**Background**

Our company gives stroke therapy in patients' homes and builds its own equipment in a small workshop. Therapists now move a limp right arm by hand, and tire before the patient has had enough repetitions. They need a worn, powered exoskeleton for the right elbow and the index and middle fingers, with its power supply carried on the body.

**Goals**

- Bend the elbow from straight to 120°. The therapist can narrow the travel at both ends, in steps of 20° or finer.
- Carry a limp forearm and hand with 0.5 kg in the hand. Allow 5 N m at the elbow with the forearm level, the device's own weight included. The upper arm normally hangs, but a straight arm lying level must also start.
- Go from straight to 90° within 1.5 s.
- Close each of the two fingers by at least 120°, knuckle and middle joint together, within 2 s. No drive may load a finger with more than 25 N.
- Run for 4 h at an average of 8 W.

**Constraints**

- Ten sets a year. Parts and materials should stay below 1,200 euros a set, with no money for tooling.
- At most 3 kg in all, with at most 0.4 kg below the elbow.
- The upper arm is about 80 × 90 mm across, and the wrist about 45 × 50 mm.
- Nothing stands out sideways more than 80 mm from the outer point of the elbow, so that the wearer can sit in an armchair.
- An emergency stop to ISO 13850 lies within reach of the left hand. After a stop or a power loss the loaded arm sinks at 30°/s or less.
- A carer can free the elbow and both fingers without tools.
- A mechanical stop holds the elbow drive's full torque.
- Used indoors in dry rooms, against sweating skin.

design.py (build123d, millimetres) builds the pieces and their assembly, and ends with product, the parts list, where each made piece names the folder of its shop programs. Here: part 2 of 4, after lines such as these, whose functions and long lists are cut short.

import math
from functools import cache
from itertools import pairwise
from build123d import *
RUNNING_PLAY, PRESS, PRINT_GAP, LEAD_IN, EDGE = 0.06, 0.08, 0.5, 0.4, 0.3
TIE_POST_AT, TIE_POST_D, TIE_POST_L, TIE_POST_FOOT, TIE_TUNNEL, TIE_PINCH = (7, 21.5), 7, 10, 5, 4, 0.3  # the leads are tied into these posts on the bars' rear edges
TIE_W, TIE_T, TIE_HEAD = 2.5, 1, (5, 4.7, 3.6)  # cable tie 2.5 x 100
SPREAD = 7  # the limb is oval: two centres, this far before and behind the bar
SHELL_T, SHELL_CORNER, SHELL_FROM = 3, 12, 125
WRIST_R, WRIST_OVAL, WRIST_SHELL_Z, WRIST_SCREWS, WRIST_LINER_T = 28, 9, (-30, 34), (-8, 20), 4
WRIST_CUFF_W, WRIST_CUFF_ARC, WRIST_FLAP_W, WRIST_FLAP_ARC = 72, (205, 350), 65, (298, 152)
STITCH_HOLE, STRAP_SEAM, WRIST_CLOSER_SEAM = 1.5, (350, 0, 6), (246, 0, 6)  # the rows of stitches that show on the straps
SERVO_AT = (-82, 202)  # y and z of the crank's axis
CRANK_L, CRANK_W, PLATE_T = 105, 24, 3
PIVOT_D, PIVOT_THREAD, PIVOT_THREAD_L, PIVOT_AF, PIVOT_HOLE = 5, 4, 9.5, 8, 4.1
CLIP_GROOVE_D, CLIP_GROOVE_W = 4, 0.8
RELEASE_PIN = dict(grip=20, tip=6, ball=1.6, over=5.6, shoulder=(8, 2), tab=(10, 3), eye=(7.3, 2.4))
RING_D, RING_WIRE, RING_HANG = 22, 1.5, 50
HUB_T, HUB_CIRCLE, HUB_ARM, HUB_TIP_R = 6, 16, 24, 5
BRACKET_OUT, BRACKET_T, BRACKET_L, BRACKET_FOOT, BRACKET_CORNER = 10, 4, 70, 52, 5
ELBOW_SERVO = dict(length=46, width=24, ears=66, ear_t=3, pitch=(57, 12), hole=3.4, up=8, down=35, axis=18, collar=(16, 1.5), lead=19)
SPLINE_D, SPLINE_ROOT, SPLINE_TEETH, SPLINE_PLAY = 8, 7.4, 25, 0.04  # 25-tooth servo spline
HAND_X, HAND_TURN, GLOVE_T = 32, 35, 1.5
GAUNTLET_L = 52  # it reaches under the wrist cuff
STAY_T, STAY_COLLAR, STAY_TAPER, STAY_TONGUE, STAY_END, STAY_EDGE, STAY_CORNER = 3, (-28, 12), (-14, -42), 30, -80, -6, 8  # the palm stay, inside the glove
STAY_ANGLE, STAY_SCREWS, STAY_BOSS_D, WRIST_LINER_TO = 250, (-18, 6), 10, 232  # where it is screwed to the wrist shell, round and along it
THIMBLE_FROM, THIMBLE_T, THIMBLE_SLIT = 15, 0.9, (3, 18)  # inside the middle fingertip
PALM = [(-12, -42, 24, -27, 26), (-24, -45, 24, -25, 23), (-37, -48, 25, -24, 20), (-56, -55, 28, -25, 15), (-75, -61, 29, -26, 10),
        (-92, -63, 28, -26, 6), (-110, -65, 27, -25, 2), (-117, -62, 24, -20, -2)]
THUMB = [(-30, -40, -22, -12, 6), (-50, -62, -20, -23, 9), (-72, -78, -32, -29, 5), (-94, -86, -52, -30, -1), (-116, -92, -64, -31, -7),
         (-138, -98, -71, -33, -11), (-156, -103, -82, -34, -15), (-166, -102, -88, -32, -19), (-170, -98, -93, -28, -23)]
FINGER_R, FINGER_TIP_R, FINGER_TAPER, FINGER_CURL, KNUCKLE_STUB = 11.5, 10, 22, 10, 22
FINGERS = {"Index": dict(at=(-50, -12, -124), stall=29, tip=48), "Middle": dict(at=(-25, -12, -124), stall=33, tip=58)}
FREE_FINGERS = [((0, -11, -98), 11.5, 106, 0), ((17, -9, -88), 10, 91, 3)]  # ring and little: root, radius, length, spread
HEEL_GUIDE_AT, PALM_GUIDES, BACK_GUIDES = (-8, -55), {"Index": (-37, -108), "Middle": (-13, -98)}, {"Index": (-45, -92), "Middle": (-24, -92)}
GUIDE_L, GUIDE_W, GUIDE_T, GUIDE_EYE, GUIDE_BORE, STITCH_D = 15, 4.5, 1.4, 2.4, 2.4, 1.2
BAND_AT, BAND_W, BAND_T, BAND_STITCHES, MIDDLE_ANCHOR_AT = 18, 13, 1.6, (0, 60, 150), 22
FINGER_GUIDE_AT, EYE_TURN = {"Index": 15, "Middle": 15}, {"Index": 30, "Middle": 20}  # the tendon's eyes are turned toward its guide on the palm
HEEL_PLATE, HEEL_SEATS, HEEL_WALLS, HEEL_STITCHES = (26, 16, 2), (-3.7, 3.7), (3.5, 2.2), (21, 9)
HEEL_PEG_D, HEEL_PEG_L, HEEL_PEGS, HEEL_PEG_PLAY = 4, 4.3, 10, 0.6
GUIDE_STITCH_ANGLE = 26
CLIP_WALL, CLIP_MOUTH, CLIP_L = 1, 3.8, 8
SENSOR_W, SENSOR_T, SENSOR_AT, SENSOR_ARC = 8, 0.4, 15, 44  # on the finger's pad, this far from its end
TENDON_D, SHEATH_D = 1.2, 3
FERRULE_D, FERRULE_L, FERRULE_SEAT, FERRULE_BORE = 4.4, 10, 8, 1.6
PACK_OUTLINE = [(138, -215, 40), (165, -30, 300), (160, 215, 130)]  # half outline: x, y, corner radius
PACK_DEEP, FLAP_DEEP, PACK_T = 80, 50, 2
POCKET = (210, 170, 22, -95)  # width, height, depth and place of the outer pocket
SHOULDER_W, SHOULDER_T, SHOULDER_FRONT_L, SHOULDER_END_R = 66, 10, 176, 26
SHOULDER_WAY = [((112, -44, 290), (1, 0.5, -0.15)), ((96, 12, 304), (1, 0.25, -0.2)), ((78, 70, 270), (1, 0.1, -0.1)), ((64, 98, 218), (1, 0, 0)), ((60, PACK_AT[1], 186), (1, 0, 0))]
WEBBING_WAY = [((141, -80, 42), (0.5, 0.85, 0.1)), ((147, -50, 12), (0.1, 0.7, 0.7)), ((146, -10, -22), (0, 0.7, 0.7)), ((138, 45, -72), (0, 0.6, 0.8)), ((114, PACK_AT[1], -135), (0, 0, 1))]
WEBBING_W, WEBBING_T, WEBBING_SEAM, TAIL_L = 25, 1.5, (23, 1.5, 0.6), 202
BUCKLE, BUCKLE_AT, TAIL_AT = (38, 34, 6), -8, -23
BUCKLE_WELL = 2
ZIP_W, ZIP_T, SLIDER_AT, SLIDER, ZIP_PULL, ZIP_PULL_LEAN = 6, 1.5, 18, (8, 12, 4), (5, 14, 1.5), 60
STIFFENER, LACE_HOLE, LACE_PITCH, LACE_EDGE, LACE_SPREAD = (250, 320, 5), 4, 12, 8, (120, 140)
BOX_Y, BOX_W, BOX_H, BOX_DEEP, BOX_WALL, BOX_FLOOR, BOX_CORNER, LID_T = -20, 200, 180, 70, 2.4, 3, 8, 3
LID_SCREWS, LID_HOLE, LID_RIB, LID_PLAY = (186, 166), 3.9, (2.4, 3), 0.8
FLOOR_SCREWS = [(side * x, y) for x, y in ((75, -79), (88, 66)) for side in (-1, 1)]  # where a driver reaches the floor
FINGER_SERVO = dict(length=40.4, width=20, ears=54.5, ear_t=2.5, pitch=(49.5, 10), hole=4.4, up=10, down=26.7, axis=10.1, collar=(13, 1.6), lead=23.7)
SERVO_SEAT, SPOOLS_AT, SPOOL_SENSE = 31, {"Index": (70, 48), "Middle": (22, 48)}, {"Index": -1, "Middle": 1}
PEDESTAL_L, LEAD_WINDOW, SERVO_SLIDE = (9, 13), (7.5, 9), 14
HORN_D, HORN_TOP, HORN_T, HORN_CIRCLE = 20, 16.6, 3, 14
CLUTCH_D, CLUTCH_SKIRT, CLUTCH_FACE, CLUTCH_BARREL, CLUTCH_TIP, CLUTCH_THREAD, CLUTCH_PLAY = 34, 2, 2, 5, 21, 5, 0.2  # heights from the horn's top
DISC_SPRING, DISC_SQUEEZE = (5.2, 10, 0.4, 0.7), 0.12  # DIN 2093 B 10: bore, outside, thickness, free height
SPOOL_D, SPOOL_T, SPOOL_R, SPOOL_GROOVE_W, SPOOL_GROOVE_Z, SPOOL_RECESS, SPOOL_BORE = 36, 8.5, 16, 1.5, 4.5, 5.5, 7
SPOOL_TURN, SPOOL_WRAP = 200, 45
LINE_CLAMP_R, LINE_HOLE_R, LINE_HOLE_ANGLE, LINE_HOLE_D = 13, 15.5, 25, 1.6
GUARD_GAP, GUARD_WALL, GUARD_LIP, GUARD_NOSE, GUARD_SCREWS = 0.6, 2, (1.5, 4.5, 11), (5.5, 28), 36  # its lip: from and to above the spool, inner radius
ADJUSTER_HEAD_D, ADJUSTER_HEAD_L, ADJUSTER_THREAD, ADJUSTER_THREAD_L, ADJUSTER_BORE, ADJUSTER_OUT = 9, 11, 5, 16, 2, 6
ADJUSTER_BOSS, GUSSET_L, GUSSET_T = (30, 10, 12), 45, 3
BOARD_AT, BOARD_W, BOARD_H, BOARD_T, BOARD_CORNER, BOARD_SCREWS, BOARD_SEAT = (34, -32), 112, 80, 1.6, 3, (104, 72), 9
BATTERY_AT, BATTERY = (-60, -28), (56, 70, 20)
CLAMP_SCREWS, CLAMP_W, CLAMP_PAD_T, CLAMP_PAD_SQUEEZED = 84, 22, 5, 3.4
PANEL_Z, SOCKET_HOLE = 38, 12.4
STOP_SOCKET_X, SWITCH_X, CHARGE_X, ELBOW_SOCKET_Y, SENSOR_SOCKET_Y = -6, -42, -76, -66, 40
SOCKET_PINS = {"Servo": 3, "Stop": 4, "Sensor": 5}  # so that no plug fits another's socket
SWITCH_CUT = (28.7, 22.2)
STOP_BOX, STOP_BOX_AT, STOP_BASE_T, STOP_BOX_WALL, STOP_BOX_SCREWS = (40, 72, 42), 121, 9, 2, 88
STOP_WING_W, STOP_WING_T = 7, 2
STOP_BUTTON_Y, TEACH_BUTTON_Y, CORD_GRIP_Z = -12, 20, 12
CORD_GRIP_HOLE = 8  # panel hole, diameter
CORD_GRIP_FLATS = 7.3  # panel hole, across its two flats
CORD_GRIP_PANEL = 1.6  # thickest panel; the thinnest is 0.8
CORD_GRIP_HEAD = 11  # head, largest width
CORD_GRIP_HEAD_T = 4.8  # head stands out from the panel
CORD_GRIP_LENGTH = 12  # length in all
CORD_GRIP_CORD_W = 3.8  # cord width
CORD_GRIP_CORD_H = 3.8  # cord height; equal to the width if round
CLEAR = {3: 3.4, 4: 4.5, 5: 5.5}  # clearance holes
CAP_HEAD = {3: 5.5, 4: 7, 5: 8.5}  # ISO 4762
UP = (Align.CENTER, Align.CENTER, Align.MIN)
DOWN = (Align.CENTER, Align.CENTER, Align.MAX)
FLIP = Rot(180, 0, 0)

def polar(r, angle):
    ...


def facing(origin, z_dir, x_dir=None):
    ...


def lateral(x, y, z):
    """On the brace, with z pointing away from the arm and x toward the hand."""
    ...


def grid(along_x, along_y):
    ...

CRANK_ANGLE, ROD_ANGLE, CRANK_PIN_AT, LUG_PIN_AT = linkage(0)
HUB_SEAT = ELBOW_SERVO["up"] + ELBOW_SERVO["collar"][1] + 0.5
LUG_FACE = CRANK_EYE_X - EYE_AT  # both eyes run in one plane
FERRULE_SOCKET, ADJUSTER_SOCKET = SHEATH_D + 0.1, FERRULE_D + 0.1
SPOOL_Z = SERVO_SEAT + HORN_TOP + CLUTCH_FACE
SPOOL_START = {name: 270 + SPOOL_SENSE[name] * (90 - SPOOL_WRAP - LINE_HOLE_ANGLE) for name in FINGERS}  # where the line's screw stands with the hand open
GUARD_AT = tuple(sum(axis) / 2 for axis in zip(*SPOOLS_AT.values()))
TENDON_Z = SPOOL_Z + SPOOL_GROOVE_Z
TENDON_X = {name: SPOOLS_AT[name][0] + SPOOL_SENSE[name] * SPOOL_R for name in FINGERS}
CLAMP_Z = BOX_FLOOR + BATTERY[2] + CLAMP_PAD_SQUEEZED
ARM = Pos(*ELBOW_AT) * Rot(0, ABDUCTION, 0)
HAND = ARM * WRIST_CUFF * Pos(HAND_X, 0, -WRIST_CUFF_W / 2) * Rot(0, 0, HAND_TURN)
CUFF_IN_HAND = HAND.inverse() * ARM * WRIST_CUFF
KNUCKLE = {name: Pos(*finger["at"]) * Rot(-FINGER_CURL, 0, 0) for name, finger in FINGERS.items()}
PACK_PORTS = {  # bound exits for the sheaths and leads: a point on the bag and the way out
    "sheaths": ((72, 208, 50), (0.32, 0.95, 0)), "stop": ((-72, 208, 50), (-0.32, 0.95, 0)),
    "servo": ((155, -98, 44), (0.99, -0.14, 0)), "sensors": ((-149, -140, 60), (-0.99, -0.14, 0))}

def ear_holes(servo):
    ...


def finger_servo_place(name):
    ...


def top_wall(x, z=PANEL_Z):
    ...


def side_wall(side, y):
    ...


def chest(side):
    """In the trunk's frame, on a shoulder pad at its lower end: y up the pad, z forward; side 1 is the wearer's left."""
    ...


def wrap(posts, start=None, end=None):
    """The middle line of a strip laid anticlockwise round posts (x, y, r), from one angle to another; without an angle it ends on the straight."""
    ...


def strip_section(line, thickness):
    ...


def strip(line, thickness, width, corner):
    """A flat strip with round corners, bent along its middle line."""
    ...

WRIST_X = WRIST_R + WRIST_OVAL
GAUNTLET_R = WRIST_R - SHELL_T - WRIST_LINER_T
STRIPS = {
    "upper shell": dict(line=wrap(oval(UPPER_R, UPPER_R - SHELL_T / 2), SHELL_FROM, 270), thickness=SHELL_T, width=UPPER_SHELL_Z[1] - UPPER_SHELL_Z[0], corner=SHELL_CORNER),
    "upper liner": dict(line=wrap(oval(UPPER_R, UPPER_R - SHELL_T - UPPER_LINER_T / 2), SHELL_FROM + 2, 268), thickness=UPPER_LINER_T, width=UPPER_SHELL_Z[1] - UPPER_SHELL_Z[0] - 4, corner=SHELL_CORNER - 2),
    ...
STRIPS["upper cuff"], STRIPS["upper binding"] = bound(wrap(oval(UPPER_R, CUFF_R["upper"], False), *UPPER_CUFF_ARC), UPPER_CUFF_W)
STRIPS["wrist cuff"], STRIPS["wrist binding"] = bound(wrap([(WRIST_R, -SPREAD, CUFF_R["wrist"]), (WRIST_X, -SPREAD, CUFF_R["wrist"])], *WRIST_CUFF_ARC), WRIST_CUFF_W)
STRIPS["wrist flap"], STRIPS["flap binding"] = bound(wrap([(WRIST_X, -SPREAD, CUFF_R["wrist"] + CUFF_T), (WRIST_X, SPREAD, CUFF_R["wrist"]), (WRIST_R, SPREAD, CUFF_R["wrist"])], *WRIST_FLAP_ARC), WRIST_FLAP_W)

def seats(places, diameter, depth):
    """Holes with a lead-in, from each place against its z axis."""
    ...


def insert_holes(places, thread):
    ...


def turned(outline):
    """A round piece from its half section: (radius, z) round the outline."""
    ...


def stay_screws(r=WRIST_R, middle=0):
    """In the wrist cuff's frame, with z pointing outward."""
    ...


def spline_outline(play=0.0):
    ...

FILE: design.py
def make_release_pin():
    """Its shoulder lies on z = 0. A pull on the ring lets the balls sink and draws it out of lug and eye, which frees the elbow."""
    grip, tip, ball, over, (shoulder_d, shoulder_t), (tab_l, tab_t), (eye_z, eye_d) = RELEASE_PIN.values()
    r, end = (PIVOT_D - RUNNING_PLAY) / 2, -grip - tip
    with BuildPart() as pin:
        add(turned([(0, end), (r - 0.7, end), (r, end + 0.7), (r, 0), (shoulder_d / 2, 0), (shoulder_d / 2, shoulder_t), (r, shoulder_t), (r, tab_l - 0.5), (r - 0.5, tab_l), (0, tab_l)]))
        with Locations(*[(side * (tab_t + PIVOT_D) / 2, 0, shoulder_t) for side in (-1, 1)]):
            Box(PIVOT_D, shoulder_d, tab_l, align=UP, mode=Mode.SUBTRACT)
        with Locations(facing((0, 0, eye_z), (1, 0, 0))):
            Cylinder(eye_d / 2, PIVOT_D, mode=Mode.SUBTRACT)
        with Locations(*[(side * (over - ball) / 2, 0, -grip - ball / 2) for side in (-1, 1)]):
            Sphere(ball / 2)
    return pin.part


def make_release_ring():
    """It hangs in the pin's eye, which is the origin."""
    r = (RING_D - RING_WIRE) / 2
    with BuildPart() as ring:
        with Locations(facing((0, 0, r), (0, 1, 0))):
            Torus(r, RING_WIRE / 2)
    return ring.part


def servo_case(length, width, ears, ear_t, pitch, hole, up, down, axis, collar, lead):
    """The ears' underside lies on z = 0, the output's axis is z, the lead leaves at +x."""
    middle = axis - length / 2
    with BuildPart() as case:
        with Locations((middle, 0, -down)):
            Box(length, width, up + down, align=UP)
        fillet(case.edges().filter_by(Axis.Z), 1.5)
        chamfer(case.edges().group_by(Axis.Z)[0] + case.edges().group_by(Axis.Z)[-1], 0.6)
        for z in (up / 2, 6 - down):  # seams between gear cap, middle and floor
            with BuildSketch(Plane.XY.offset(z)):
                with Locations((middle, 0)):
                    Rectangle(length + 1, width + 1)
                    RectangleRounded(length - 0.6, width - 0.6, 1.2, mode=Mode.SUBTRACT)
            extrude(amount=0.4, mode=Mode.SUBTRACT)
        with BuildSketch():
            with Locations((middle, 0)):
                RectangleRounded(ears, width - 0.2, 2)
                with Locations(*grid(*pitch)):
                    Circle(hole / 2, mode=Mode.SUBTRACT)
        extrude(amount=ear_t)
        with Locations((0, 0, up), (-0.6 * collar[0], 0, up - 0.5)):
            Cylinder(collar[0] / 2, collar[1], align=UP)
        with Locations((0, 0, up + collar[1])):
            Hole(collar[0] / 4 + 0.1, 4)
        with Locations(*[(middle + x, y, -down) for x, y in grid(length - 6, width - 6)]):
            Cylinder(1.7, 1, align=UP, mode=Mode.SUBTRACT)  # the four case screws
        with Locations((axis, 0, -lead)):
            Box(4, 6, 4)  # the lead's sleeve
    return case.part


def make_elbow_servo_case():
    return servo_case(**ELBOW_SERVO)


def make_elbow_servo_output():
    with BuildPart() as output:
        with Locations((0, 0, HUB_SEAT)):
            Cylinder(SPLINE_D / 2, 4.4, align=DOWN)
        with BuildSketch(Plane.XY.offset(HUB_SEAT)):
            Polygon(*spline_outline(), align=None)
        extrude(amount=HUB_T)
        with Locations((0, 0, HUB_SEAT + HUB_T)):
            Hole(2, 9)  # M4
    return output.part


# ---------------------------------------------------------------- glove and tendon fittings
def pod(rows, wall=0.0, roundness=0.49):
    """A smooth body through rows (z, x0, x1, y0, y1); with a wall, the room inside it."""
    with BuildPart() as body:
        for z, x0, x1, y0, y1 in rows[:-1] if wall else rows:
            with BuildSketch(Plane.XY.offset(z)):
                with Locations(((x0 + x1) / 2, (y0 + y1) / 2)):
                    a, b = x1 - x0 - 2 * wall, y1 - y0 - 2 * wall
                    RectangleRounded(a, b, roundness * min(a, b)) if roundness else Ellipse(a / 2, b / 2)
        loft()
    return body.part


def finger_stall(radius, length, straight, wall=0.0):
    """A finger from z = 0 down to its round end."""
    tip = radius * FINGER_TIP_R / FINGER_R
    with BuildPart() as finger:
        with BuildSketch(Plane.XZ):
            with BuildLine():
                Polyline((0, wall - length), (0, 0), (radius - wall, 0), (radius - wall, -straight), (tip - wall, tip - length))
                RadiusArc((tip - wall, tip - length), (0, wall - length), tip - wall)
            make_face()
        revolve(axis=Axis.Z)
    return finger.part


def knuckle(length):
    """A length of finger above z = 0 that ends in a round fold inside the next, and the room in it."""
    ball = FINGER_R - GLOVE_T - 0.1
    with BuildPart() as outer:
        with BuildSketch(Plane.XZ):
            Circle(ball)
            Rectangle(2 * FINGER_R, length, align=(Align.CENTER, Align.MIN))
            split(bisect_by=Plane.YZ)
        revolve(axis=Axis.Z)
    return outer.part, turned([(0, -ball), (ball - 4, -ball), (ball - 4, 3.5 - ball), (ball - GLOVE_T, -1), (ball - GLOVE_T, length), (0, length)])


@cache
def palm_skin():
    return pod(PALM)


def gauntlet(wall=0.0):
    """From the palm's upper end to a band that lies against the wrist liner; with a wall, the room inside it."""
    z, x0, x1, y0, y1 = PALM[0]
    band = Plane(Rot(0, 0, -HAND_TURN) * Pos((WRIST_R + WRIST_X) / 2 - HAND_X, 0))
    r = GAUNTLET_R - wall
    with BuildPart() as sleeve:
        with BuildSketch(Plane.XY.offset(z)):
            with Locations(((x0 + x1) / 2, (y0 + y1) / 2)):
                RectangleRounded(x1 - x0 - 2 * wall, y1 - y0 - 2 * wall, 0.49 * (y1 - y0 - 2 * wall))
        with BuildSketch(band):
            RectangleRounded(2 * r + WRIST_OVAL, 2 * (r + SPREAD), r)
        loft()
        extrude(sleeve.faces().sort_by(Axis.Z)[-1], amount=GAUNTLET_L)
    return sleeve.part


def make_glove():
    free = [(Pos(*root) * Rot(-FINGER_CURL + 2, -spread, 0), radius, length) for root, radius, length, spread in FREE_FINGERS]
    stub, passage = knuckle(KNUCKLE_STUB)
    with BuildPart() as glove:
        add([palm_skin(), gauntlet(), pod(THUMB, roundness=0), *(place * finger_stall(radius, length, 50) for place, radius, length in free), *(place * stub for place in KNUCKLE.values())])
        for room in (pod(PALM, GLOVE_T), gauntlet(GLOVE_T), pod(THUMB, GLOVE_T + 0.5, 0), *(place * finger_stall(radius, length, 50, GLOVE_T) for place, radius, length in free),
                     *(place * passage for place in KNUCKLE.values())):
            add(room, mode=Mode.SUBTRACT)
        with Locations(*stay_bosses()):  # punched for the palm stay's bosses and the heel guide's pegs
            Cylinder(STAY_BOSS_D / 2, 3 * WRIST_LINER_T, align=DOWN, mode=Mode.SUBTRACT)
        heel_holes()
    return glove.part


def stay_bosses():
    """In the glove's frame, on the wrist shell's inner face."""
    return [CUFF_IN_HAND * place for place in stay_screws(WRIST_R - SHELL_T)]


def heel_holes():
    with Locations(HAND.inverse() * on_palm(*HEEL_GUIDE_AT)):
        with GridLocations(HEEL_PEGS, 0, 2, 1):
            Cylinder((HEEL_PEG_D + HEEL_PEG_PLAY) / 2, 4 * HEEL_PEG_L, mode=Mode.SUBTRACT)


def hand_room(wall):
    with BuildPart() as room:
        add([pod(PALM, wall), gauntlet(wall)])
    return room.part


def make_palm_stay():
    """A splint inside the glove. It carries the sheaths' thrust from the heel guide to the wrist shell, so that none of it goes through cloth."""
    left, right = (HEEL_GUIDE_AT[0] + side * STAY_TONGUE / 2 for side in (-1, 1))
    top, (wide, narrow) = GAUNTLET_L - 1, STAY_TAPER
    with BuildPart() as bosses:
        with Locations(*stay_bosses()):
            Cylinder(STAY_BOSS_D / 2, WRIST_LINER_T + GLOVE_T + STAY_T / 2, align=DOWN)
        with Locations(CUFF_IN_HAND * Pos(WRIST_R, -SPREAD)):
            Cylinder(WRIST_R - SHELL_T, WRIST_CUFF_W, mode=Mode.INTERSECT)  # they bed on the shell's curve
    with BuildPart() as stay:
        with BuildSketch(Plane.XZ.offset(-STAY_EDGE)) as outline:
            Polygon((STAY_COLLAR[0], top), (STAY_COLLAR[0], wide), (left, narrow), (left, STAY_END), (right, STAY_END), (right, narrow), (STAY_COLLAR[1], wide), (STAY_COLLAR[1], top), align=None)
            fillet(outline.vertices(), STAY_CORNER)
        extrude(amount=WRIST_R)
        add(hand_room(GLOVE_T), mode=Mode.INTERSECT)
        add(hand_room(GLOVE_T + STAY_T), mode=Mode.SUBTRACT)
        add(bosses.part)
        insert_holes(stay_bosses(), 3)
        heel_holes()
        with Locations(HAND.inverse() * on_palm(*HEEL_GUIDE_AT)):
            with Locations(*grid(*HEEL_STITCHES)):
                Cylinder(STITCH_HOLE / 2, 4 * HEEL_PEG_L, mode=Mode.SUBTRACT)  # the heel guide is laced down through these
    return stay.part


def make_thimble():
    """In the middle fingertip, laced through the cloth to both end guides, so that the tendon pulls on the finger's end and not on the glove."""
    length = FINGERS["Middle"]["tip"]
    with BuildPart() as thimble:
        add(finger_stall(FINGER_R, length, length - FINGER_TAPER, GLOVE_T))
        add(finger_stall(FINGER_R, length, length - FINGER_TAPER, GLOVE_T + THIMBLE_T), mode=Mode.SUBTRACT)
        split(bisect_by=Plane.XY.offset(-THIMBLE_FROM), keep=Keep.BOTTOM)
        with BuildSketch(Plane.YZ):  # its slit sides spring on the finger
            with Locations((0, -THIMBLE_FROM)):
                SlotOverall(2 * THIMBLE_SLIT[1], THIMBLE_SLIT[0], rotation=90)
        extrude(amount=FINGER_R, both=True, mode=Mode.SUBTRACT)
        with Locations(*[on_finger("Middle", Location(), MIDDLE_ANCHOR_AT, side) for side in (-1, 1)]):
            guide_stitches()
    return thimble.part


def glove_stall(name):
    length = FINGERS[name]["stall"]
    outer, room = knuckle(length)
    with BuildPart() as stall:
        with Locations((0, 0, -length)):
            add(outer)
            add(room, mode=Mode.SUBTRACT)
        Cylinder(FINGER_R - GLOVE_T, FINGER_R, align=DOWN, mode=Mode.SUBTRACT)
    return stall.part


def glove_tip(name):
    length = FINGERS[name]["tip"]
    with BuildPart() as tip:
        add(finger_stall(FINGER_R, length, length - FINGER_TAPER))
        add(finger_stall(FINGER_R, length, length - FINGER_TAPER, GLOVE_T), mode=Mode.SUBTRACT)
    return tip.part


@cache
def on_palm(x, z, side=-1):
    """On the glove, palm side (-1) or back (1): z points outward, y along the hand."""
    point, normal = min(palm_skin().find_intersection_points(Axis((x, side * 100, z), (0, -side, 0))), key=lambda hit: -side * hit[0].Y)
    return HAND * facing(point, normal, Vector(0, 0, 1).cross(normal))


def on_finger(name, frame, below, side):
    """On a finger, palm side (-1) or back (1): z points outward, y along it."""
    return frame * Rot(0, 0, EYE_TURN[name] if side < 0 else 0) * facing((0, side * FINGER_R, -below), (0, side, 0), (-side, 0, 0))


def make_palm_guide():
    """A sewn-on bridge; its bore runs along y."""
    with BuildPart() as guide:
        with BuildSketch():
            RectangleRounded(GUIDE_L, GUIDE_W, 2)
            with GridLocations(GUIDE_L - 4, 0, 2, 1):
                Circle(STITCH_D / 2, mode=Mode.SUBTRACT)
        extrude(amount=GUIDE_T)
        with BuildSketch(Plane.XZ) as hump:
            Rectangle(2 * GUIDE_EYE, 2 * GUIDE_EYE, align=(Align.CENTER, Align.MIN))
            fillet(hump.vertices().group_by(Axis.Y)[-1], GUIDE_EYE - 0.2)
        extrude(amount=GUIDE_W / 2, both=True)
        with Locations(facing((0, 0, GUIDE_EYE), (0, 1, 0))):
            Cylinder(GUIDE_BORE / 2, GUIDE_W, mode=Mode.SUBTRACT)
    return guide.part


CLIP_R = FERRULE_D / 2 + 0.1
HEEL_AXIS, HEEL_STOP = HEEL_PLATE[2] + CLIP_R, HEEL_WALLS[0] - HEEL_PLATE[1] / 2


def make_heel_guide():
    """The sheaths end here, and two pegs hand their thrust through the glove to the palm stay. Each ferrule snaps into a clip between two slotted walls;
    lifted out by its sheath, it lets the finger go."""
    width, length, thickness = HEEL_PLATE
    with BuildPart() as guide:
        with BuildSketch():
            RectangleRounded(width, length, 4)
            with Locations(*grid(*HEEL_STITCHES)):
                Circle(STITCH_D / 2, mode=Mode.SUBTRACT)
        extrude(amount=thickness)
        for side, wall, slot in zip((-1, 1), HEEL_WALLS, (FERRULE_BORE, SHEATH_D + 0.4)):
            with BuildSketch(Plane.XZ.offset(-side * length / 2)) as end:
                Rectangle(2 * (HEEL_SEATS[1] + CLIP_R + 1.5), HEEL_AXIS + CLIP_R, align=(Align.CENTER, Align.MIN))
                fillet(end.vertices().group_by(Axis.Y)[-1], 1.5)
                with Locations(*[(x, HEEL_AXIS + CLIP_R) for x in HEEL_SEATS]):
                    SlotCenterToCenter(2 * CLIP_R, slot, rotation=90, mode=Mode.SUBTRACT)
            extrude(amount=side * wall)
        with BuildSketch(Plane.XZ.offset(-HEEL_STOP - FERRULE_L / 2)):
            with Locations(*[(x, HEEL_AXIS) for x in HEEL_SEATS]):
                Circle(CLIP_R + CLIP_WALL)
                Circle(CLIP_R, mode=Mode.SUBTRACT)
                Rectangle(CLIP_MOUTH, 2 * CLIP_R, align=(Align.CENTER, Align.MIN), mode=Mode.SUBTRACT)
            with Locations(*[(x, HEEL_AXIS + CLIP_R) for x in HEEL_SEATS]):
                RegularPolygon(CLIP_MOUTH / 2 + LEAD_IN, 4, mode=Mode.SUBTRACT)  # the lead-in
                Rectangle(2 * (CLIP_R + CLIP_WALL), CLIP_R, align=(Align.CENTER, Align.MIN), mode=Mode.SUBTRACT)
        extrude(amount=CLIP_L / 2, both=True)
        with GridLocations(HEEL_PEGS, 0, 2, 1):
            Cylinder(HEEL_PEG_D / 2, HEEL_PEG_L, align=DOWN)
        chamfer(guide.edges().group_by(Axis.Z)[0], LEAD_IN)
    return guide.part


def finger_arc(radius, thickness, half_angle):
    """The section of a piece that lies on the finger, with its middle on the y axis."""
    return strip_section(wrap([(0, -FINGER_R, radius + thickness / 2)], 90 - half_angle, 90 + half_angle), thickness)


def guide_stitches():
    with Locations(*[Pos(0, 0, -FINGER_R) * Rot(0, side * GUIDE_STITCH_ANGLE, 0) for side in (-1, 1)]):
        Cylinder(STITCH_D / 2, 2 * FINGER_R, align=UP, mode=Mode.SUBTRACT)


def make_finger_guide():
    with BuildPart() as guide:
        with BuildSketch(Plane.XZ):
            with Locations((0, GUIDE_EYE)):
                Circle(GUIDE_EYE)
                Rectangle(2 * GUIDE_EYE, GUIDE_EYE - 0.5, align=(Align.CENTER, Align.MAX))
            add(finger_arc(FINGER_R, GUIDE_T, 36))
            with Locations((0, GUIDE_EYE)):
                Circle(GUIDE_BORE / 2, mode=Mode.SUBTRACT)
        extrude(amount=GUIDE_W / 2, both=True)
        guide_stitches()
    return guide.part


def make_fingertip_band():
    with BuildPart() as band:
        Cylinder(FINGER_R + BAND_T, BAND_W)
        with Locations(*[polar(FINGER_R + GUIDE_EYE, angle) for angle in (90, 270 + EYE_TURN["Index"])]):  # eyes for the elastic and the tendon
            Cylinder(GUIDE_EYE, GUIDE_W)
            Cylinder(GUIDE_BORE / 2, BAND_W, mode=Mode.SUBTRACT)
        Cylinder(FINGER_R, BAND_W, mode=Mode.SUBTRACT)
        with Locations(*[facing((0, 0, side * BAND_W / 4), polar(1, angle)) for side in (-1, 1) for angle in BAND_STITCHES]):
            Cylinder(STITCH_D / 2, 3 * FINGER_R, mode=Mode.SUBTRACT)  # for the stitches
    return band.part


def make_force_sensor():
    """A film on the finger's tapered end, clear of band and anchor; z is the finger's axis."""
    radius = lambda z: FINGER_TIP_R + (FINGER_R - FINGER_TIP_R) * (SENSOR_AT + z - FINGER_TIP_R) / (FINGER_TAPER - FINGER_TIP_R)
    low, high = -SENSOR_W / 2, SENSOR_W / 2
    with BuildPart() as sensor:
        with BuildSketch(Plane.XZ.rotated((0, 0, 270 - SENSOR_ARC / 2))):
            Polygon((radius(low), low), (radius(low) + SENSOR_T, low), (radius(high) + SENSOR_T, high), (radius(high), high), align=None)
        revolve(axis=Axis.Z, revolution_arc=SENSOR_ARC)
    return sensor.part


def ferrule_outline():
    bore = FERRULE_SOCKET / 2
    return [(FERRULE_BORE / 2, 0), (FERRULE_D / 2 - EDGE, 0), (FERRULE_D / 2, EDGE), (FERRULE_D / 2, FERRULE_L), (bore + EDGE, FERRULE_L), (bore, FERRULE_L - EDGE),
            (bore, FERRULE_L - FERRULE_SEAT), (FERRULE_BORE / 2, FERRULE_L - FERRULE_SEAT)]


def make_ferrule():
    return turned(ferrule_outline())


# ---------------------------------------------------------------- backpack
def pack_outline(inset=0.0):
    corners = [*PACK_OUTLINE, *((-x, y, r) for x, y, r in PACK_OUTLINE[::-1])]
    with BuildSketch() as outline:
        Polygon(*[corner[:2] for corner in corners], align=None)
        for x, y, r in corners:
            fillet(outline.vertices().sort_by_distance((x, y, 0))[0], r)
        if inset:
            offset(amount=-inset)
    return outline.sketch


def pack_half(depth, edge, inset=0.0):
    """From its closed side at z = 0 to its open side."""
    with BuildPart() as half:
        extrude(Plane.XY.offset(inset) * pack_outline(inset), amount=depth - inset, dir=(0, 0, 1))
        fillet(half.edges().group_by(Axis.Z)[0], edge - inset)
    return half.part


def make_backpack():
    with BuildPart() as bag:
        add(pack_half(PACK_DEEP, 16))
        with BuildSketch(Plane.XY.offset(PACK_DEEP - ZIP_W)):
            add(pack_outline(-ZIP_T))  # the zip's tape
        extrude(amount=ZIP_W)
        with Locations(*[facing((side * 158, -52, 46), (side, 0, 0), (0, 0, 1)) for side in (-1, 1)]):
            add(side_pocket())
        for point, way in PACK_PORTS.values():
            with Locations(facing(point, way)):
                Cylinder(11, 5)
        add(pack_half(PACK_DEEP, 16, PACK_T), mode=Mode.SUBTRACT)
        for point, way in PACK_PORTS.values():
            with Locations(facing(point, way)):
                Cylinder(8, 16, mode=Mode.SUBTRACT)
        with BuildSketch(Plane.XY.offset(18)):  # carrying loop
            add(strip_section(wrap([(0, PACK_OUTLINE[-1][1] - 1, 28)], 0, 180), 2))
        extrude(amount=15)
    return bag.part


def slider_place():
    """On the zip, at the bag's left side: z points outward, y upward."""
    low, high = (Vector(-x, y, PACK_DEEP - ZIP_W / 2) for x, y, _ in PACK_OUTLINE[1:])
    along = (high - low).normalized()
    return facing(low + along * (SLIDER_AT - low.Y), Vector(0, 0, 1).cross(along), (0, 0, 1)) * Pos(0, 0, ZIP_T)


def make_zip_slider():
    width, length, thickness = ZIP_PULL
    with BuildPart() as slider:
        Box(*SLIDER, align=UP)
        fillet(slider.edges().filter_by(Axis.Z), 2.5)
        with BuildSketch(Plane(Pos(0, 0, SLIDER[2] - 1) * Rot(ZIP_PULL_LEAN, 0, 0))):
            RectangleRounded(width, length, 1.5, align=(Align.CENTER, Align.MIN))
            with Locations((0, length - width / 2 - 0.5)):
                Circle(width / 4, mode=Mode.SUBTRACT)
        extrude(amount=thickness / 2, both=True)
    return slider.part


def side_pocket():
    with BuildPart() as pocket:
        Box(46, 60, 22)
        fillet(pocket.edges(), 10)
    return pocket.part


def make_backpack_flap():
    width, height, depth, y = POCKET
    with BuildPart() as pocket:
        with Locations((0, y, 0)):
            Box(width, height, 2 * depth)
        fillet(pocket.edges().filter_by(Axis.Z), 35)
        fillet(pocket.edges().group_by(Axis.Z)[0], depth - 4)
    with BuildPart() as flap:
        add([pack_half(FLAP_DEEP, 36), pocket.part])
        add(pack_half(FLAP_DEEP, 36, PACK_T), mode=Mode.SUBTRACT)
        with BuildSketch(Plane.XY.offset(PACK_T)):
            with Locations((0, y)):
                RectangleRounded(width - 12, height - 12, 29)
        extrude(amount=6 - depth - PACK_T, mode=Mode.SUBTRACT)
        with Locations((0, y + height / 2 - 30, -depth)):
            Box(width - 60, 5, 2)  # the pocket's zip
    return flap.part


def band_over(start, sense, stations, width, thickness, edge):
    """A soft band that leaves a frame along its y axis, twists through stations (a point and the way across) and ends on the back panel."""
    path = [(start.position, start.x_axis.direction), *((Vector(at), Vector(across)) for at, across in stations)]
    ways = [start.y_axis.direction * sense, *((b[0] - a[0]).normalized() + (c[0] - b[0]).normalized() for a, b, c in zip(path, path[1:], path[2:])), Vector(0, 1, 0)]
    with BuildPart() as band:
        for (at, across), heading in zip(path, ways):
            with BuildSketch(Plane(at, heading.cross(across).cross(heading), heading)):
                RectangleRounded(width, thickness, edge)
        loft()
    return band.part


@cache
def make_left_shoulder_pad():
    top = chest(1) * Pos(0, SHOULDER_FRONT_L, -SHOULDER_T / 2)
    with BuildPart() as front:
        with BuildSketch(Plane.XZ):
            RectangleRounded(SHOULDER_W, SHOULDER_T, 3.5)
        extrude(amount=SHOULDER_FRONT_L)
        with BuildSketch():
            RectangleRounded(SHOULDER_W + 0.2, 2 * SHOULDER_FRONT_L - 0.2, SHOULDER_END_R)
        extrude(amount=SHOULDER_T, both=True, mode=Mode.INTERSECT)
    with BuildPart() as pad:
        add([top * front.part, band_over(top, 1, SHOULDER_WAY, SHOULDER_W, SHOULDER_T, 3.5)])
    return pad.part


def make_right_shoulder_pad():
    return mirror(make_left_shoulder_pad(), Plane.YZ)


def make_buckle():
    width, length, height = BUCKLE
    with BuildPart() as buckle:
        with BuildSketch():
            RectangleRounded(width, length, 6)
        extrude(amount=height)
        fillet(buckle.edges().group_by(Axis.Z)[-1], 2)
        with Locations((0, 0, height)):
            Box(WEBBING_W + 1, length, BUCKLE_WELL, align=DOWN, mode=Mode.SUBTRACT)  # the bars lie low between the side rails
        with Locations((0, 11), (0, 2)):
            Box(WEBBING_W + 1, 4, 3 * height, mode=Mode.SUBTRACT)
    return buckle.part


def make_buckle_tab():
    with BuildPart() as tab:
        with BuildSketch():
            with Locations((0, 21)):
                Rectangle(WEBBING_W, 50)
        extrude(amount=WEBBING_T)
        with Locations((0, 42, WEBBING_T), (0, 30, WEBBING_T)):
            Box(*WEBBING_SEAM, align=UP)
    return tab.part


def make_strap_tail():
    with BuildPart() as tail:
        with Locations((0, -TAIL_L / 2, 0)):
            Box(WEBBING_W, TAIL_L, WEBBING_T, align=DOWN)
        with Locations((0, 6 - TAIL_L, 0)):
            Box(WEBBING_W, 12, WEBBING_T, align=UP)  # the hem
        with Locations((0, 9 - TAIL_L, WEBBING_T)):
            Box(*WEBBING_SEAM, align=UP)
    return tail.part


def make_left_webbing():
    """From the buckle round the ribs to the bag's lower corner."""
    return band_over(chest(1) * Pos(0, 0, -WEBBING_T / 2), -1, WEBBING_WAY, WEBBING_W, WEBBING_T, 0.5)


def make_right_webbing():
    return mirror(make_left_webbing(), Plane.YZ)


def make_stiffener():
    width, height, thickness = STIFFENER
    with BuildPart() as board:
        with BuildSketch():
            RectangleRounded(width, height, 40)
            with Locations((0, BOX_Y)):
                with GridLocations(66, 0, 2, 1):
                    RectangleRounded(50, 130, 12, mode=Mode.SUBTRACT)
            with Locations((0, height / 2 - 48)):
                SlotOverall(width - 70, 46, mode=Mode.SUBTRACT)
            for spread, pair in (((LACE_SPREAD[0], height - 2 * LACE_EDGE), (2, 1)), ((width - 2 * LACE_EDGE, LACE_SPREAD[1]), (1, 2))):
                with Locations(*grid(*spread)):
                    with GridLocations(LACE_PITCH, LACE_PITCH, *pair):
                        Circle(LACE_HOLE / 2, mode=Mode.SUBTRACT)  # it is tacked to the back panel through these pairs
        extrude(amount=thickness)
        seats([Pos(x, y + BOX_Y, thickness) for x, y in FLOOR_SCREWS], 5, thickness)  # for M4 inserts
    return board.part

# ---------------------------------------------------------------- drive box
def board_screws():
    return [(BOARD_AT[0] + x, BOARD_AT[1] + y) for x, y in grid(*BOARD_SCREWS)]


def clamp_screws():
    return [(BATTERY_AT[0], BATTERY_AT[1] + side * CLAMP_SCREWS / 2) for side in (-1, 1)]


def servo_screws():
    return [finger_servo_place(name) * Pos(x, y) for name in FINGERS for x, y in ear_holes(FINGER_SERVO)]


def guard_screws():
    return [(GUARD_AT[0], GUARD_AT[1] + side * GUARD_SCREWS / 2) for side in (-1, 1)]


def chassis_inserts():
    return [*servo_screws(), *(Pos(x, y, z) for places, z in ((board_screws(), BOARD_SEAT), (clamp_screws(), CLAMP_Z), (guard_screws(), SPOOL_Z), (grid(*LID_SCREWS), BOX_DEEP)) for x, y in places)]


def make_chassis():
    width, depth, height = ADJUSTER_BOSS
    middle, gap = FINGER_SERVO["axis"] - FINGER_SERVO["length"] / 2, FINGER_SERVO["length"] / 2 + 0.3
    with BuildPart() as chassis:
        with BuildSketch():
            RectangleRounded(BOX_W, BOX_H, BOX_CORNER)
        extrude(amount=BOX_DEEP)
        with BuildSketch(Plane.XY.offset(BOX_FLOOR)):
            RectangleRounded(BOX_W - 2 * BOX_WALL, BOX_H - 2 * BOX_WALL, BOX_CORNER - BOX_WALL)
            with Locations(*grid(LID_SCREWS[0] + 4, LID_SCREWS[1] + 4)):
                RectangleRounded(13, 13, 4, mode=Mode.SUBTRACT)  # posts for the lid's screws
        extrude(amount=BOX_DEEP, mode=Mode.SUBTRACT)
        for name in FINGERS:  # a pedestal under each ear; the servo slides in from the side, its lead through the window in the longer one
            with Locations(finger_servo_place(name) * Pos(middle, 0)):
                for side, length in zip((-1, 1), PEDESTAL_L):
                    with Locations((side * (gap + length / 2), 0)):
                        Box(length, FINGER_SERVO["width"], SERVO_SEAT, align=DOWN)
                with Locations((gap + LEAD_WINDOW[0] / 2, 0, BOX_FLOOR - SERVO_SEAT)):
                    Box(LEAD_WINDOW[0], FINGER_SERVO["width"], LEAD_WINDOW[1], align=UP, mode=Mode.SUBTRACT)
        with Locations(*guard_screws()):
            Cylinder(4.5, SPOOL_Z, align=UP)
        with Locations(*board_screws()):
            Cylinder(4, BOARD_SEAT, align=UP)
        with Locations(*clamp_screws()):
            Cylinder(4.5, CLAMP_Z, align=UP)
        with BuildSketch():  # the battery's cradle
            with Locations(BATTERY_AT):
                RectangleRounded(BATTERY[0] + 6, BATTERY[1] + 6, 3)
                Rectangle(BATTERY[0] + 1, BATTERY[1] + 1, mode=Mode.SUBTRACT)
        extrude(amount=BOX_FLOOR + 8)
        with BuildSketch(Plane.YZ.offset(sum(TENDON_X.values()) / 2)):  # boss for the adjusters
            wall = BOX_H / 2 - 1
            Polygon((wall, TENDON_Z + height / 2), (BOX_H / 2 - depth, TENDON_Z + height / 2), (BOX_H / 2 - depth, TENDON_Z - height / 2), (wall, TENDON_Z - height / 2 - depth), align=None)
        extrude(amount=width / 2, both=True)
        with BuildSketch(Plane.YZ.offset(sum(TENDON_X.values()) / 2)):  # leads the sheaths' thrust to the floor
            Polygon((wall, TENDON_Z), (BOX_H / 2 - depth, TENDON_Z), (BOX_H / 2 - GUSSET_L, 1), (wall, 1), align=None)
        extrude(amount=GUSSET_T / 2, both=True)
        span, end = SPOOLS_AT["Index"][0] - SPOOLS_AT["Middle"][0], GUARD_AT[1] + middle + gap + PEDESTAL_L[1]
        with BuildSketch():  # ribs tie the longer pedestals to gusset and wall, so that the tendons don't pull the spools against their guard
            with Locations((GUARD_AT[0], end)):
                Rectangle(span, GUSSET_T, align=(Align.CENTER, Align.MAX))
                with GridLocations(span, 0, 2, 1):
                    Rectangle(GUSSET_T, wall - end, align=(Align.CENTER, Align.MIN))
        extrude(amount=SERVO_SEAT)
        seats([top_wall(x, TENDON_Z) for x in TENDON_X.values()], ADJUSTER_THREAD + 1, depth + 1)
        with Locations(top_wall(STOP_SOCKET_X), top_wall(CHARGE_X), side_wall(1, ELBOW_SOCKET_Y), side_wall(-1, SENSOR_SOCKET_Y)):
            Hole(SOCKET_HOLE / 2, BOX_WALL + 1)  # GX12 and M12 barrel sockets
        with Locations(top_wall(SWITCH_X)):
            Box(SWITCH_CUT[1], SWITCH_CUT[0], 2 * BOX_WALL + 1, mode=Mode.SUBTRACT)
        mouth = chassis.faces().sort_by(Axis.Y)[-1].inner_wires().sort_by(SortBy.LENGTH)[-1]
        chamfer(mouth.edges(), LEAD_IN)  # under the switch's bezel
        with Locations(*[(x, y, BOX_FLOOR) for x, y in FLOOR_SCREWS]):
            Hole(CLEAR[4] / 2, BOX_FLOOR)
        insert_holes(chassis_inserts(), 3)
    return chassis.part


def make_lid():
    with BuildPart() as lid:
        with BuildSketch():
            RectangleRounded(BOX_W, BOX_H, BOX_CORNER)
            with Locations(*grid(*LID_SCREWS)):
                Circle(LID_HOLE / 2, mode=Mode.SUBTRACT)
            with Locations(BOARD_AT):
                with GridLocations(10, 0, 9, 1):
                    SlotOverall(50, 4, rotation=90, mode=Mode.SUBTRACT)  # vents over the board
        extrude(amount=LID_T)
        with BuildSketch():  # ribs that locate it in the chassis
            inset = 2 * (BOX_WALL + LID_PLAY) + LID_RIB[0]
            with GridLocations(BOX_W - inset, 0, 2, 1):
                Rectangle(LID_RIB[0], BOX_H - 40)
            with GridLocations(0, BOX_H - inset, 1, 2):
                Rectangle(BOX_W - 40, LID_RIB[0])
        extrude(amount=-LID_RIB[1])
    return lid.part


def make_controller_board():
    with BuildPart() as board:
        with BuildSketch():
            RectangleRounded(BOARD_W, BOARD_H, BOARD_CORNER)
            with Locations(*grid(*BOARD_SCREWS)):
                Circle(1.6, mode=Mode.SUBTRACT)
        extrude(amount=BOARD_T)
    return board.part


def make_battery():
    with BuildPart() as battery:
        Box(*BATTERY, align=UP)
        fillet(battery.edges().filter_by(Axis.Y), 9)
    return battery.part


def make_battery_clamp():
    with BuildPart() as clamp:
        with BuildSketch():
            RectangleRounded(CLAMP_W, CLAMP_SCREWS + 12, 5)
            with GridLocations(0, CLAMP_SCREWS, 1, 2):
                Circle(CLEAR[3] / 2, mode=Mode.SUBTRACT)
        extrude(amount=PLATE_T)
    return clamp.part


def make_battery_pad():
    with BuildPart() as pad:
        with BuildSketch():
            RectangleRounded(CLAMP_W - 2, BATTERY[1] - 10, 3)
        extrude(amount=CLAMP_PAD_T)
    return pad.part


def make_finger_servo_case():
    return servo_case(**FINGER_SERVO)


def make_finger_servo_output():
    """The splined shaft with its round aluminium horn and centre screw."""
    low = FINGER_SERVO["up"] + FINGER_SERVO["collar"][1]
    with BuildPart() as output:
        add(turned([(0, low - 3.9), (3.2, low - 3.9), (3.2, low + 0.5), (4.3, low + 0.5), (4.3, HORN_TOP - HORN_T), (HORN_D / 2, HORN_TOP - HORN_T), (HORN_D / 2, HORN_TOP),
                    (2.7, HORN_TOP), (2.7, HORN_TOP + 1.5), (0, HORN_TOP + 1.5)]))
        with Locations((0, 0, HORN_TOP)):
            with PolarLocations(HORN_CIRCLE / 2, 2, 90):
                Hole(1.5, HORN_T)  # M3
    return output.part


def clutch_hub_outline():
    """From the stud's tip down the outside, then up the recesses for the horn and for its centre screw; z = 0 is the horn's top."""
    stud, barrel, rim, seat = CLUTCH_THREAD / 2, (HORN_D - CLUTCH_PLAY) / 2, CLUTCH_D / 2, HORN_D / 2 + 0.05
    return [(0, CLUTCH_TIP), (stud - 0.6, CLUTCH_TIP), (stud, CLUTCH_TIP - 0.6), (stud, CLUTCH_BARREL), (barrel - EDGE, CLUTCH_BARREL), (barrel, CLUTCH_BARREL - EDGE), (barrel, CLUTCH_FACE),
            (rim - EDGE, CLUTCH_FACE), (rim, CLUTCH_FACE - EDGE), (rim, -CLUTCH_SKIRT), (seat + LEAD_IN, -CLUTCH_SKIRT), (seat, LEAD_IN - CLUTCH_SKIRT), (seat, 0),
            (SPOOL_BORE / 2, 0), (SPOOL_BORE / 2, CLUTCH_SKIRT), (0, CLUTCH_SKIRT)]


def make_clutch_hub():
    """Screwed to the servo's horn. Two disc springs press the spool on its face, and the locknut sets the pull at which the spool slips."""
    with BuildPart() as hub:
        add(turned(clutch_hub_outline()))
        with Locations((0, 0, CLUTCH_BARREL)):
            with PolarLocations(HORN_CIRCLE / 2, 2, 90):
                Hole(CLEAR[3] / 2, CLUTCH_BARREL)
    return hub.part


def spool_outline():
    rim, root, seat = SPOOL_D / 2, SPOOL_R - TENDON_D / 2, HORN_D / 2
    low, high = SPOOL_GROOVE_Z - SPOOL_GROOVE_W / 2, SPOOL_GROOVE_Z + SPOOL_GROOVE_W / 2
    return [(seat + LEAD_IN, 0), (rim - 0.5, 0), (rim, 0.5), (rim, low), (root, low), (root, high), (rim, high), (rim, SPOOL_T), (SPOOL_BORE / 2, SPOOL_T), (SPOOL_BORE / 2, SPOOL_RECESS),
            (seat, SPOOL_RECESS), (seat, LEAD_IN)]


def make_spool():
    with BuildPart() as spool:
        add(turned(spool_outline()))
        with Locations((0, 0, SPOOL_T)):
            with Locations((LINE_CLAMP_R, 0)):
                Hole(1.5)  # M3: the line is clamped under this screw's washer
            with Locations(*[polar(LINE_HOLE_R, side * LINE_HOLE_ANGLE) for side in (-1, 1)]):
                Hole(LINE_HOLE_D / 2)  # the line comes up from the groove, for either sense of winding
    return spool.part


def make_spool_guard():
    """Keeps a slack tendon in its groove and leads it to the adjuster. The line screw's head meets the lip at both ends of the stroke,
    which ends the travel and sets the spool right again after its clutch has slipped."""
    well, (lip_from, lip_to, lip_r), (nose_w, nose_l) = SPOOL_D / 2 + GUARD_GAP, GUARD_LIP, GUARD_NOSE
    centres = {name: Vector(*SPOOLS_AT[name]) - Vector(*GUARD_AT) for name in FINGERS}
    tendons = [(TENDON_X[name] - GUARD_AT[0], 0) for name in FINGERS]
    half = 180 - SPOOL_TURN / 2
    with BuildPart() as guard:
        with BuildSketch():
            SlotCenterToCenter(GUARD_SCREWS, 2 * abs(tendons[0][0]), rotation=90)
            with GridLocations(0, GUARD_SCREWS, 1, 2):
                Circle(CLEAR[3] / 2, mode=Mode.SUBTRACT)
        extrude(amount=PLATE_T)
        with Locations(*centres.values()):
            Cylinder(well + GUARD_WALL, SPOOL_T + lip_to, align=UP)
        with Locations(*tendons):
            Box(nose_w, nose_l, SPOOL_T, align=(Align.CENTER, Align.MIN, Align.MIN))
        with Locations(*centres.values()):
            Cylinder(well, SPOOL_T + lip_to, align=UP, mode=Mode.SUBTRACT)
        with Locations(*[facing((x, 0, SPOOL_GROOVE_Z), (0, 1, 0)) for x, _ in tendons]):
            Cylinder(GUIDE_BORE / 2, nose_l, align=UP, mode=Mode.SUBTRACT)
        for name, centre in centres.items():
            with BuildSketch(Plane(Pos(centre.X, centre.Y, SPOOL_T + lip_from) * Rot(0, 0, SPOOL_START[name] + SPOOL_SENSE[name] * half))):
                apex = Vector(CAP_HEAD[3] / 2 / math.sin(math.radians(half)), 0)
                Polygon(apex, *(apex + polar(SPOOL_D, k * half) for k in (-1, 0, 1)), align=None)
                Circle(well + GUARD_WALL / 2, mode=Mode.INTERSECT)
                Circle(lip_r, mode=Mode.SUBTRACT)
            extrude(amount=lip_to - lip_from)
    return guard.part


def adjuster_outline():
    head, thread, seat, floor = ADJUSTER_HEAD_D / 2, ADJUSTER_THREAD / 2, ADJUSTER_SOCKET / 2, ADJUSTER_HEAD_L - FERRULE_SEAT
    return [(ADJUSTER_BORE / 2 + EDGE, -ADJUSTER_THREAD_L), (thread - 0.5, -ADJUSTER_THREAD_L), (thread, 0.5 - ADJUSTER_THREAD_L), (thread, 0), (head, 0), (head, ADJUSTER_HEAD_L - 0.5),
            (head - 0.5, ADJUSTER_HEAD_L), (seat + EDGE, ADJUSTER_HEAD_L), (seat, ADJUSTER_HEAD_L - EDGE), (seat, floor), (ADJUSTER_BORE / 2, floor), (ADJUSTER_BORE / 2, EDGE - ADJUSTER_THREAD_L)]


def make_adjuster():
    return turned(adjuster_outline())


def cord_grip_place():
    return facing((0, STOP_BOX[1] / 2, CORD_GRIP_Z), (0, 1, 0), (1, 0, 0))


def make_stop_box():
    width, length, height = STOP_BOX
    with BuildPart() as box:
        with BuildSketch():
            RectangleRounded(width, length, 8)
        extrude(amount=height)
        fillet(box.edges().group_by(Axis.Z)[-1], 3)
        with BuildSketch():
            SlotCenterToCenter(STOP_BOX_SCREWS, 14, rotation=90)
            with GridLocations(0, STOP_BOX_SCREWS, 1, 2):
                Circle(CLEAR[3] / 2, mode=Mode.SUBTRACT)
        extrude(amount=PLATE_T)
        with BuildSketch():
            RectangleRounded(width - 2 * STOP_BOX_WALL, length - 2 * STOP_BOX_WALL, 8 - STOP_BOX_WALL)
        extrude(amount=height - STOP_BOX_WALL, mode=Mode.SUBTRACT)
        with Locations((0, STOP_BUTTON_Y, height)):
            Hole(8.2, STOP_BOX_WALL)  # 16 mm stop button
        with Locations((0, TEACH_BUTTON_Y, height)):
            Hole(SOCKET_HOLE / 2, STOP_BOX_WALL)  # 12 mm push button
        grip = Plane(cord_grip_place())
        with BuildSketch(grip):  # for a strain relief bushing 8 x 7.3, in a wall thinned to suit it
            Circle(CORD_GRIP_HOLE / 2)
            Rectangle(CORD_GRIP_HOLE, CORD_GRIP_FLATS, mode=Mode.INTERSECT)
        extrude(amount=-STOP_BOX_WALL, mode=Mode.SUBTRACT)
        with BuildSketch(grip.offset(-CORD_GRIP_PANEL)):
            Circle(CORD_GRIP_HOLE / 2 + 2)
        extrude(amount=-STOP_BOX_WALL, mode=Mode.SUBTRACT)
    return box.part


def make_stop_box_base():
    width, length, _ = STOP_BOX
    with BuildPart() as base:
        with BuildSketch():
            RectangleRounded(width + 2 * STOP_WING_W, length, 8)
            with GridLocations(width + STOP_WING_W, 8, 2, 6):
                Circle(STITCH_D, mode=Mode.SUBTRACT)
        extrude(amount=STOP_WING_T)
        with BuildSketch():
            RectangleRounded(width, length, 8)
            SlotCenterToCenter(STOP_BOX_SCREWS, 14, rotation=90)
            RectangleRounded(width - 8, length - 8, 4, mode=Mode.SUBTRACT)
        extrude(amount=STOP_BASE_T)
        insert_holes([Pos(0, side * STOP_BOX_SCREWS / 2, STOP_BASE_T) for side in (-1, 1)], 3)
    return base.part


def make_stop_box_strap():
    return strip(**STRIPS["stop box strap"])


# ---------------------------------------------------------------- bought switches and connectors
def threaded_nut(thread, across_flats, height):
    with BuildPart() as nut:
        with BuildSketch():
            RegularPolygon(across_flats / 2, 6, major_radius=False)
            Circle(thread / 2, mode=Mode.SUBTRACT)
        extrude(amount=height)
    return nut.part


def make_emergency_stop_body():
    with BuildPart() as body:
        add(turned([(6.7, 5), (10, 5), (10, 0), (8, 0), (8, -9.5), (0, -9.5), (0, 0), (6.7, 0)]))
        with Locations((0, 0, -9.5)):
            Box(10, 11, 18.5, align=DOWN)  # contact block
        with Locations((0, -4, -28), (0, 4, -28)):
            Box(2.8, 0.5, 6, align=DOWN)
    return body.part


def make_emergency_stop_button():
    with BuildPart() as head:
        with Locations((0, 0, 13)):
            Cylinder(15, 14, align=UP)
        fillet(head.edges().group_by(Axis.Z)[-1], 7)
        fillet(head.edges().group_by(Axis.Z)[0], 1.5)
        with Locations((0, 0, 4)):
            Cylinder(6.6, 10, align=UP)
    return head.part


def make_teach_button_body():
    with BuildPart() as body:
        add(turned([(4.55, 1.5), (6.5, 1.5), (7, 1), (7, 0), (6, 0), (6, -12), (5, -12), (5, -18), (0, -18), (0, -3.2), (4.55, -3.2)]))
        with Locations((-2.5, 0, -18), (2.5, 0, -18)):
            Box(0.5, 2, 5, align=DOWN)
    return body.part


def make_teach_button_cap():
    return turned([(0, 1.8), (4.2, 1.8), (4.5, 1.5), (4.5, -1.7), (0, -1.7)])


def make_cord_grip_bushing():
    tail, corner = CORD_GRIP_LENGTH - CORD_GRIP_HEAD_T, min(CORD_GRIP_CORD_W, CORD_GRIP_CORD_H) / 2 - 0.01
    with BuildPart() as bushing:
        Cylinder(CORD_GRIP_HOLE / 2 - 0.1, CORD_GRIP_PANEL + 0.1, align=(Align.CENTER, Align.CENTER, Align.MAX))
        with Locations((0, 0, -tail)):
            Cone(CORD_GRIP_HOLE / 2 - 0.9, CORD_GRIP_HOLE / 2 + 0.5, tail - CORD_GRIP_PANEL - 0.1, align=(Align.CENTER, Align.CENTER, Align.MIN))  # snaps behind the panel
        Box(2 * CORD_GRIP_HOLE, CORD_GRIP_FLATS - 0.2, 2 * CORD_GRIP_LENGTH, mode=Mode.INTERSECT)
        with BuildSketch():
            Circle(CORD_GRIP_HEAD / 2)
            Rectangle(CORD_GRIP_HEAD, CORD_GRIP_FLATS + 2.4, mode=Mode.INTERSECT)
        extrude(amount=CORD_GRIP_HEAD_T)
        fillet(bushing.faces().sort_by(Axis.Z)[-1].edges(), 0.8)
        with BuildSketch(Plane.XY.offset(-tail)):
            RectangleRounded(CORD_GRIP_CORD_W, CORD_GRIP_CORD_H, corner)
        extrude(amount=CORD_GRIP_LENGTH, mode=Mode.SUBTRACT)
        for y, z in ((0.5, -tail), (-0.5, -0.35 * tail), (0.5, 0.4 * CORD_GRIP_HEAD_T)):
            with BuildSketch(Plane.XY.offset(z)):
                with Locations((0, y)):
                    RectangleRounded(CORD_GRIP_CORD_W, CORD_GRIP_CORD_H, corner)
            extrude(amount=0.4 * tail, mode=Mode.SUBTRACT)  # what stays between are the ridges that bend and grip the cord
        with Locations((0, 0, -tail)):
            Box(2 * CORD_GRIP_HOLE, 0.3, tail, align=(Align.CENTER, Align.CENTER, Align.MIN), mode=Mode.SUBTRACT)  # split between the halves
        with Locations((0, 0, 0)):
            Box(CORD_GRIP_HEAD, 0.3, CORD_GRIP_HEAD_T, align=(Align.MAX, Align.CENTER, Align.MIN), mode=Mode.SUBTRACT)  # the other side of the head is the hinge
    return bushing.part


def make_main_switch():
    with BuildPart() as switch:
        with BuildSketch():
            RectangleRounded(25, 31, 1)
        extrude(amount=2.2)
        Box(SWITCH_CUT[1] - 0.4, SWITCH_CUT[0] - 0.4, 17, align=DOWN)
        with BuildSketch(Plane.YZ):  # snap wedges
            end = SWITCH_CUT[0] / 2 - 0.2
            Polygon((end, -BOX_WALL), (end + 0.7, -BOX_WALL - 0.1), (end, -11), align=None)
            mirror(about=Plane.YZ)
        extrude(amount=5, both=True)
        with Locations((0, 0, -3)):
            Box(20, 26, 6, align=UP, mode=Mode.SUBTRACT)
        with Locations((0, 0, -17), (0, 10, -17)):
            Box(6.3, 0.8, 9, align=DOWN)
    return switch.part


def make_main_switch_rocker():
    with BuildPart() as rocker:
        with BuildSketch(Plane.YZ):
            Polygon((-12.8, -3), (12.8, -3), (12.8, 2.5), (0, 3), (-12.8, 6.5), align=None)
        extrude(amount=9.8, both=True)
    return rocker.part


def make_charge_socket():
    with BuildPart() as socket:
        add(turned([(0, -1), (1.2, -1), (1.2, -8), (3.15, -8), (3.15, 2), (6.9, 2), (6.9, 0), (6, 0), (6, -14), (0, -14)]))
        with Locations((0, -4, -14), (0, 0, -14)):
            Box(2.2, 0.4, 4.5, align=DOWN)
    return socket.part


def gx_socket(name):
    """GX12 panel socket: its flange lies on the back of the wall, whose front is z = 0."""
    back = -BOX_WALL
    with BuildPart() as socket:
        add(turned([(0, back + 1), (4.8, back + 1), (4.8, back + 9.5), (6, back + 9.5), (6, back), (7.5, back), (7.5, back - 2), (6, back - 2), (6, back - 6.5), (0, back - 6.5)]))
        with Locations((0, 0, back - 6.5)):
            with PolarLocations(2.7, SOCKET_PINS[name]):
                Cylinder(0.8, 3.5, align=DOWN)
    return socket.part


def gx_plug(name):
    front = 1 - BOX_WALL
    with BuildPart() as plug:
        add(turned([(0, front), (4.65, front), (4.65, front + 8.5), (6, front + 8.5), (6, front + 4), (7.5, front + 4), (7.5, front + 11), (6.5, front + 12), (6.5, front + 24),
                    (4.5, front + 28), (4.5, front + 34), (2.5, front + 34), (2.5, front + 28), (0, front + 28)]))
        with Locations((0, 0, front)):
            with PolarLocations(2.7, SOCKET_PINS[name]):
                Cylinder(0.5, 6, align=UP, mode=Mode.SUBTRACT)
    return plug.part


# ---------------------------------------------------------------- standard parts
def screw(thread, length, head, key, socket_z, socket_depth):
    with BuildPart() as bolt:
        add(turned([(0, -length), (0.38 * thread, -length), (thread / 2, 0.12 * thread - length), *head, (0, socket_z)]))
        with BuildSketch(Plane.XY.offset(socket_z)):
            RegularPolygon(key / 2, 6, major_radius=False)
        extrude(amount=-socket_depth, mode=Mode.SUBTRACT)
    return bolt.part


def button_screw(thread, length):
    rim, height = 0.95 * thread, 0.55 * thread
    head = [(thread / 2, 0), (rim, 0), (rim, 0.15 * height), (0.9 * rim, 0.42 * height), (0.7 * rim, 0.75 * height), (0.42 * rim, height)]
    return screw(thread, length, head, {3: 2, 4: 2.5}[thread], height, 0.6 * height)


def cap_screw(thread, length):
    rim = CAP_HEAD[thread] / 2
    return screw(thread, length, [(thread / 2, 0), (rim, 0), (rim, 0.9 * thread), (rim - 0.1 * thread, thread)], {3: 2.5, 4: 3, 5: 4}[thread], thread, 0.5 * thread)


def countersunk_screw(thread, length):
    return screw(thread, length, [(thread / 2, -0.62 * thread), (1.12 * thread, 0)], {3: 2, 4: 2.5}[thread], 0, 0.44 * thread)


def locknut(thread):
    across_flats, hexagon, height = {3: (5.5, 2.4, 4), 4: (7, 3.2, 5), 5: (8, 4.7, 6.2), 6: (10, 5.2, 7)}[thread]
    with BuildPart() as nut:
        add(threaded_nut(thread, across_flats, hexagon))
        add(turned([(thread / 2, hexagon), (0.47 * across_flats, hexagon), (0.4 * across_flats, height), (thread / 2, height)]))
    return nut.part


def washer(bore, outside, thickness):
    with BuildPart() as ring:
        with BuildSketch():
            Circle(outside / 2)
            Circle(bore / 2, mode=Mode.SUBTRACT)
        extrude(amount=thickness)
    return ring.part


def insert(thread, length):
    return turned([(thread / 2, 0), (thread / 2 + 0.5, 0), (thread / 2 + 0.5, -length), (thread / 2, -length)])


def make_e_clip():
    with BuildPart() as clip:
        add(washer(CLIP_GROOVE_D, 9, 0.7))
        with Locations((4, 0, 0)):
            Box(8, 3.3, 2, mode=Mode.SUBTRACT)
    return clip.part


def make_cable_tie():
    """Drawn closed round a post whose axis is y, with its tail cut off."""
    r, (head_l, _, head_h) = TIE_POST_D / 2, TIE_HEAD
    with BuildPart() as tie:
        with Locations((-r - TIE_T / 2, 0, -r - head_h / 2)):
            Box(*TIE_HEAD)
            fillet(tie.edges().filter_by(Axis.Z), head_l / 5)
            Box(2 * TIE_T, TIE_W + 0.6, head_h, mode=Mode.SUBTRACT)
            Box(TIE_T, TIE_W, head_h)
        with BuildSketch(Plane.XZ):
            for radius, mode in ((r + TIE_T, Mode.ADD), (r, Mode.SUBTRACT)):
                Circle(radius, mode=mode)
                Rectangle(radius, radius, align=Align.MAX, mode=mode)
        extrude(amount=TIE_W / 2, both=True)
    return tie.part


def make_disc_spring():
    """At its free height, from its inner edge at z = 0 to its outer."""
    bore, outside, thickness, height = DISC_SPRING
    return turned([(bore / 2, 0), (outside / 2, height - thickness), (outside / 2, height), (bore / 2, thickness)])


# ---------------------------------------------------------------- where the pieces stand
def point(frame, *xyz):
    return (frame * Pos(*(xyz or (0, 0, 0)))).position


def way(frame, *xyz):
    return point(frame, *(xyz or (0, 0, 1))) - frame.position


def lifted(places, z):
    return [place * Pos(0, 0, z) for place in places]


HINGE = ARM * lateral(0, 0, 0)
SERVO = ARM * lateral(-BRACKET_OUT, *SERVO_AT)
OUTPUT = SERVO * Rot(0, 0, CRANK_ANGLE)
CRANK = OUTPUT * Pos(0, 0, HUB_SEAT + HUB_T)
CRANK_PIN = CRANK * Pos(CRANK_L, 0) * FLIP
LUG_PIN = HINGE * Pos(LUG_PIN_AT) * Pos(0, 0, LUG_FACE)
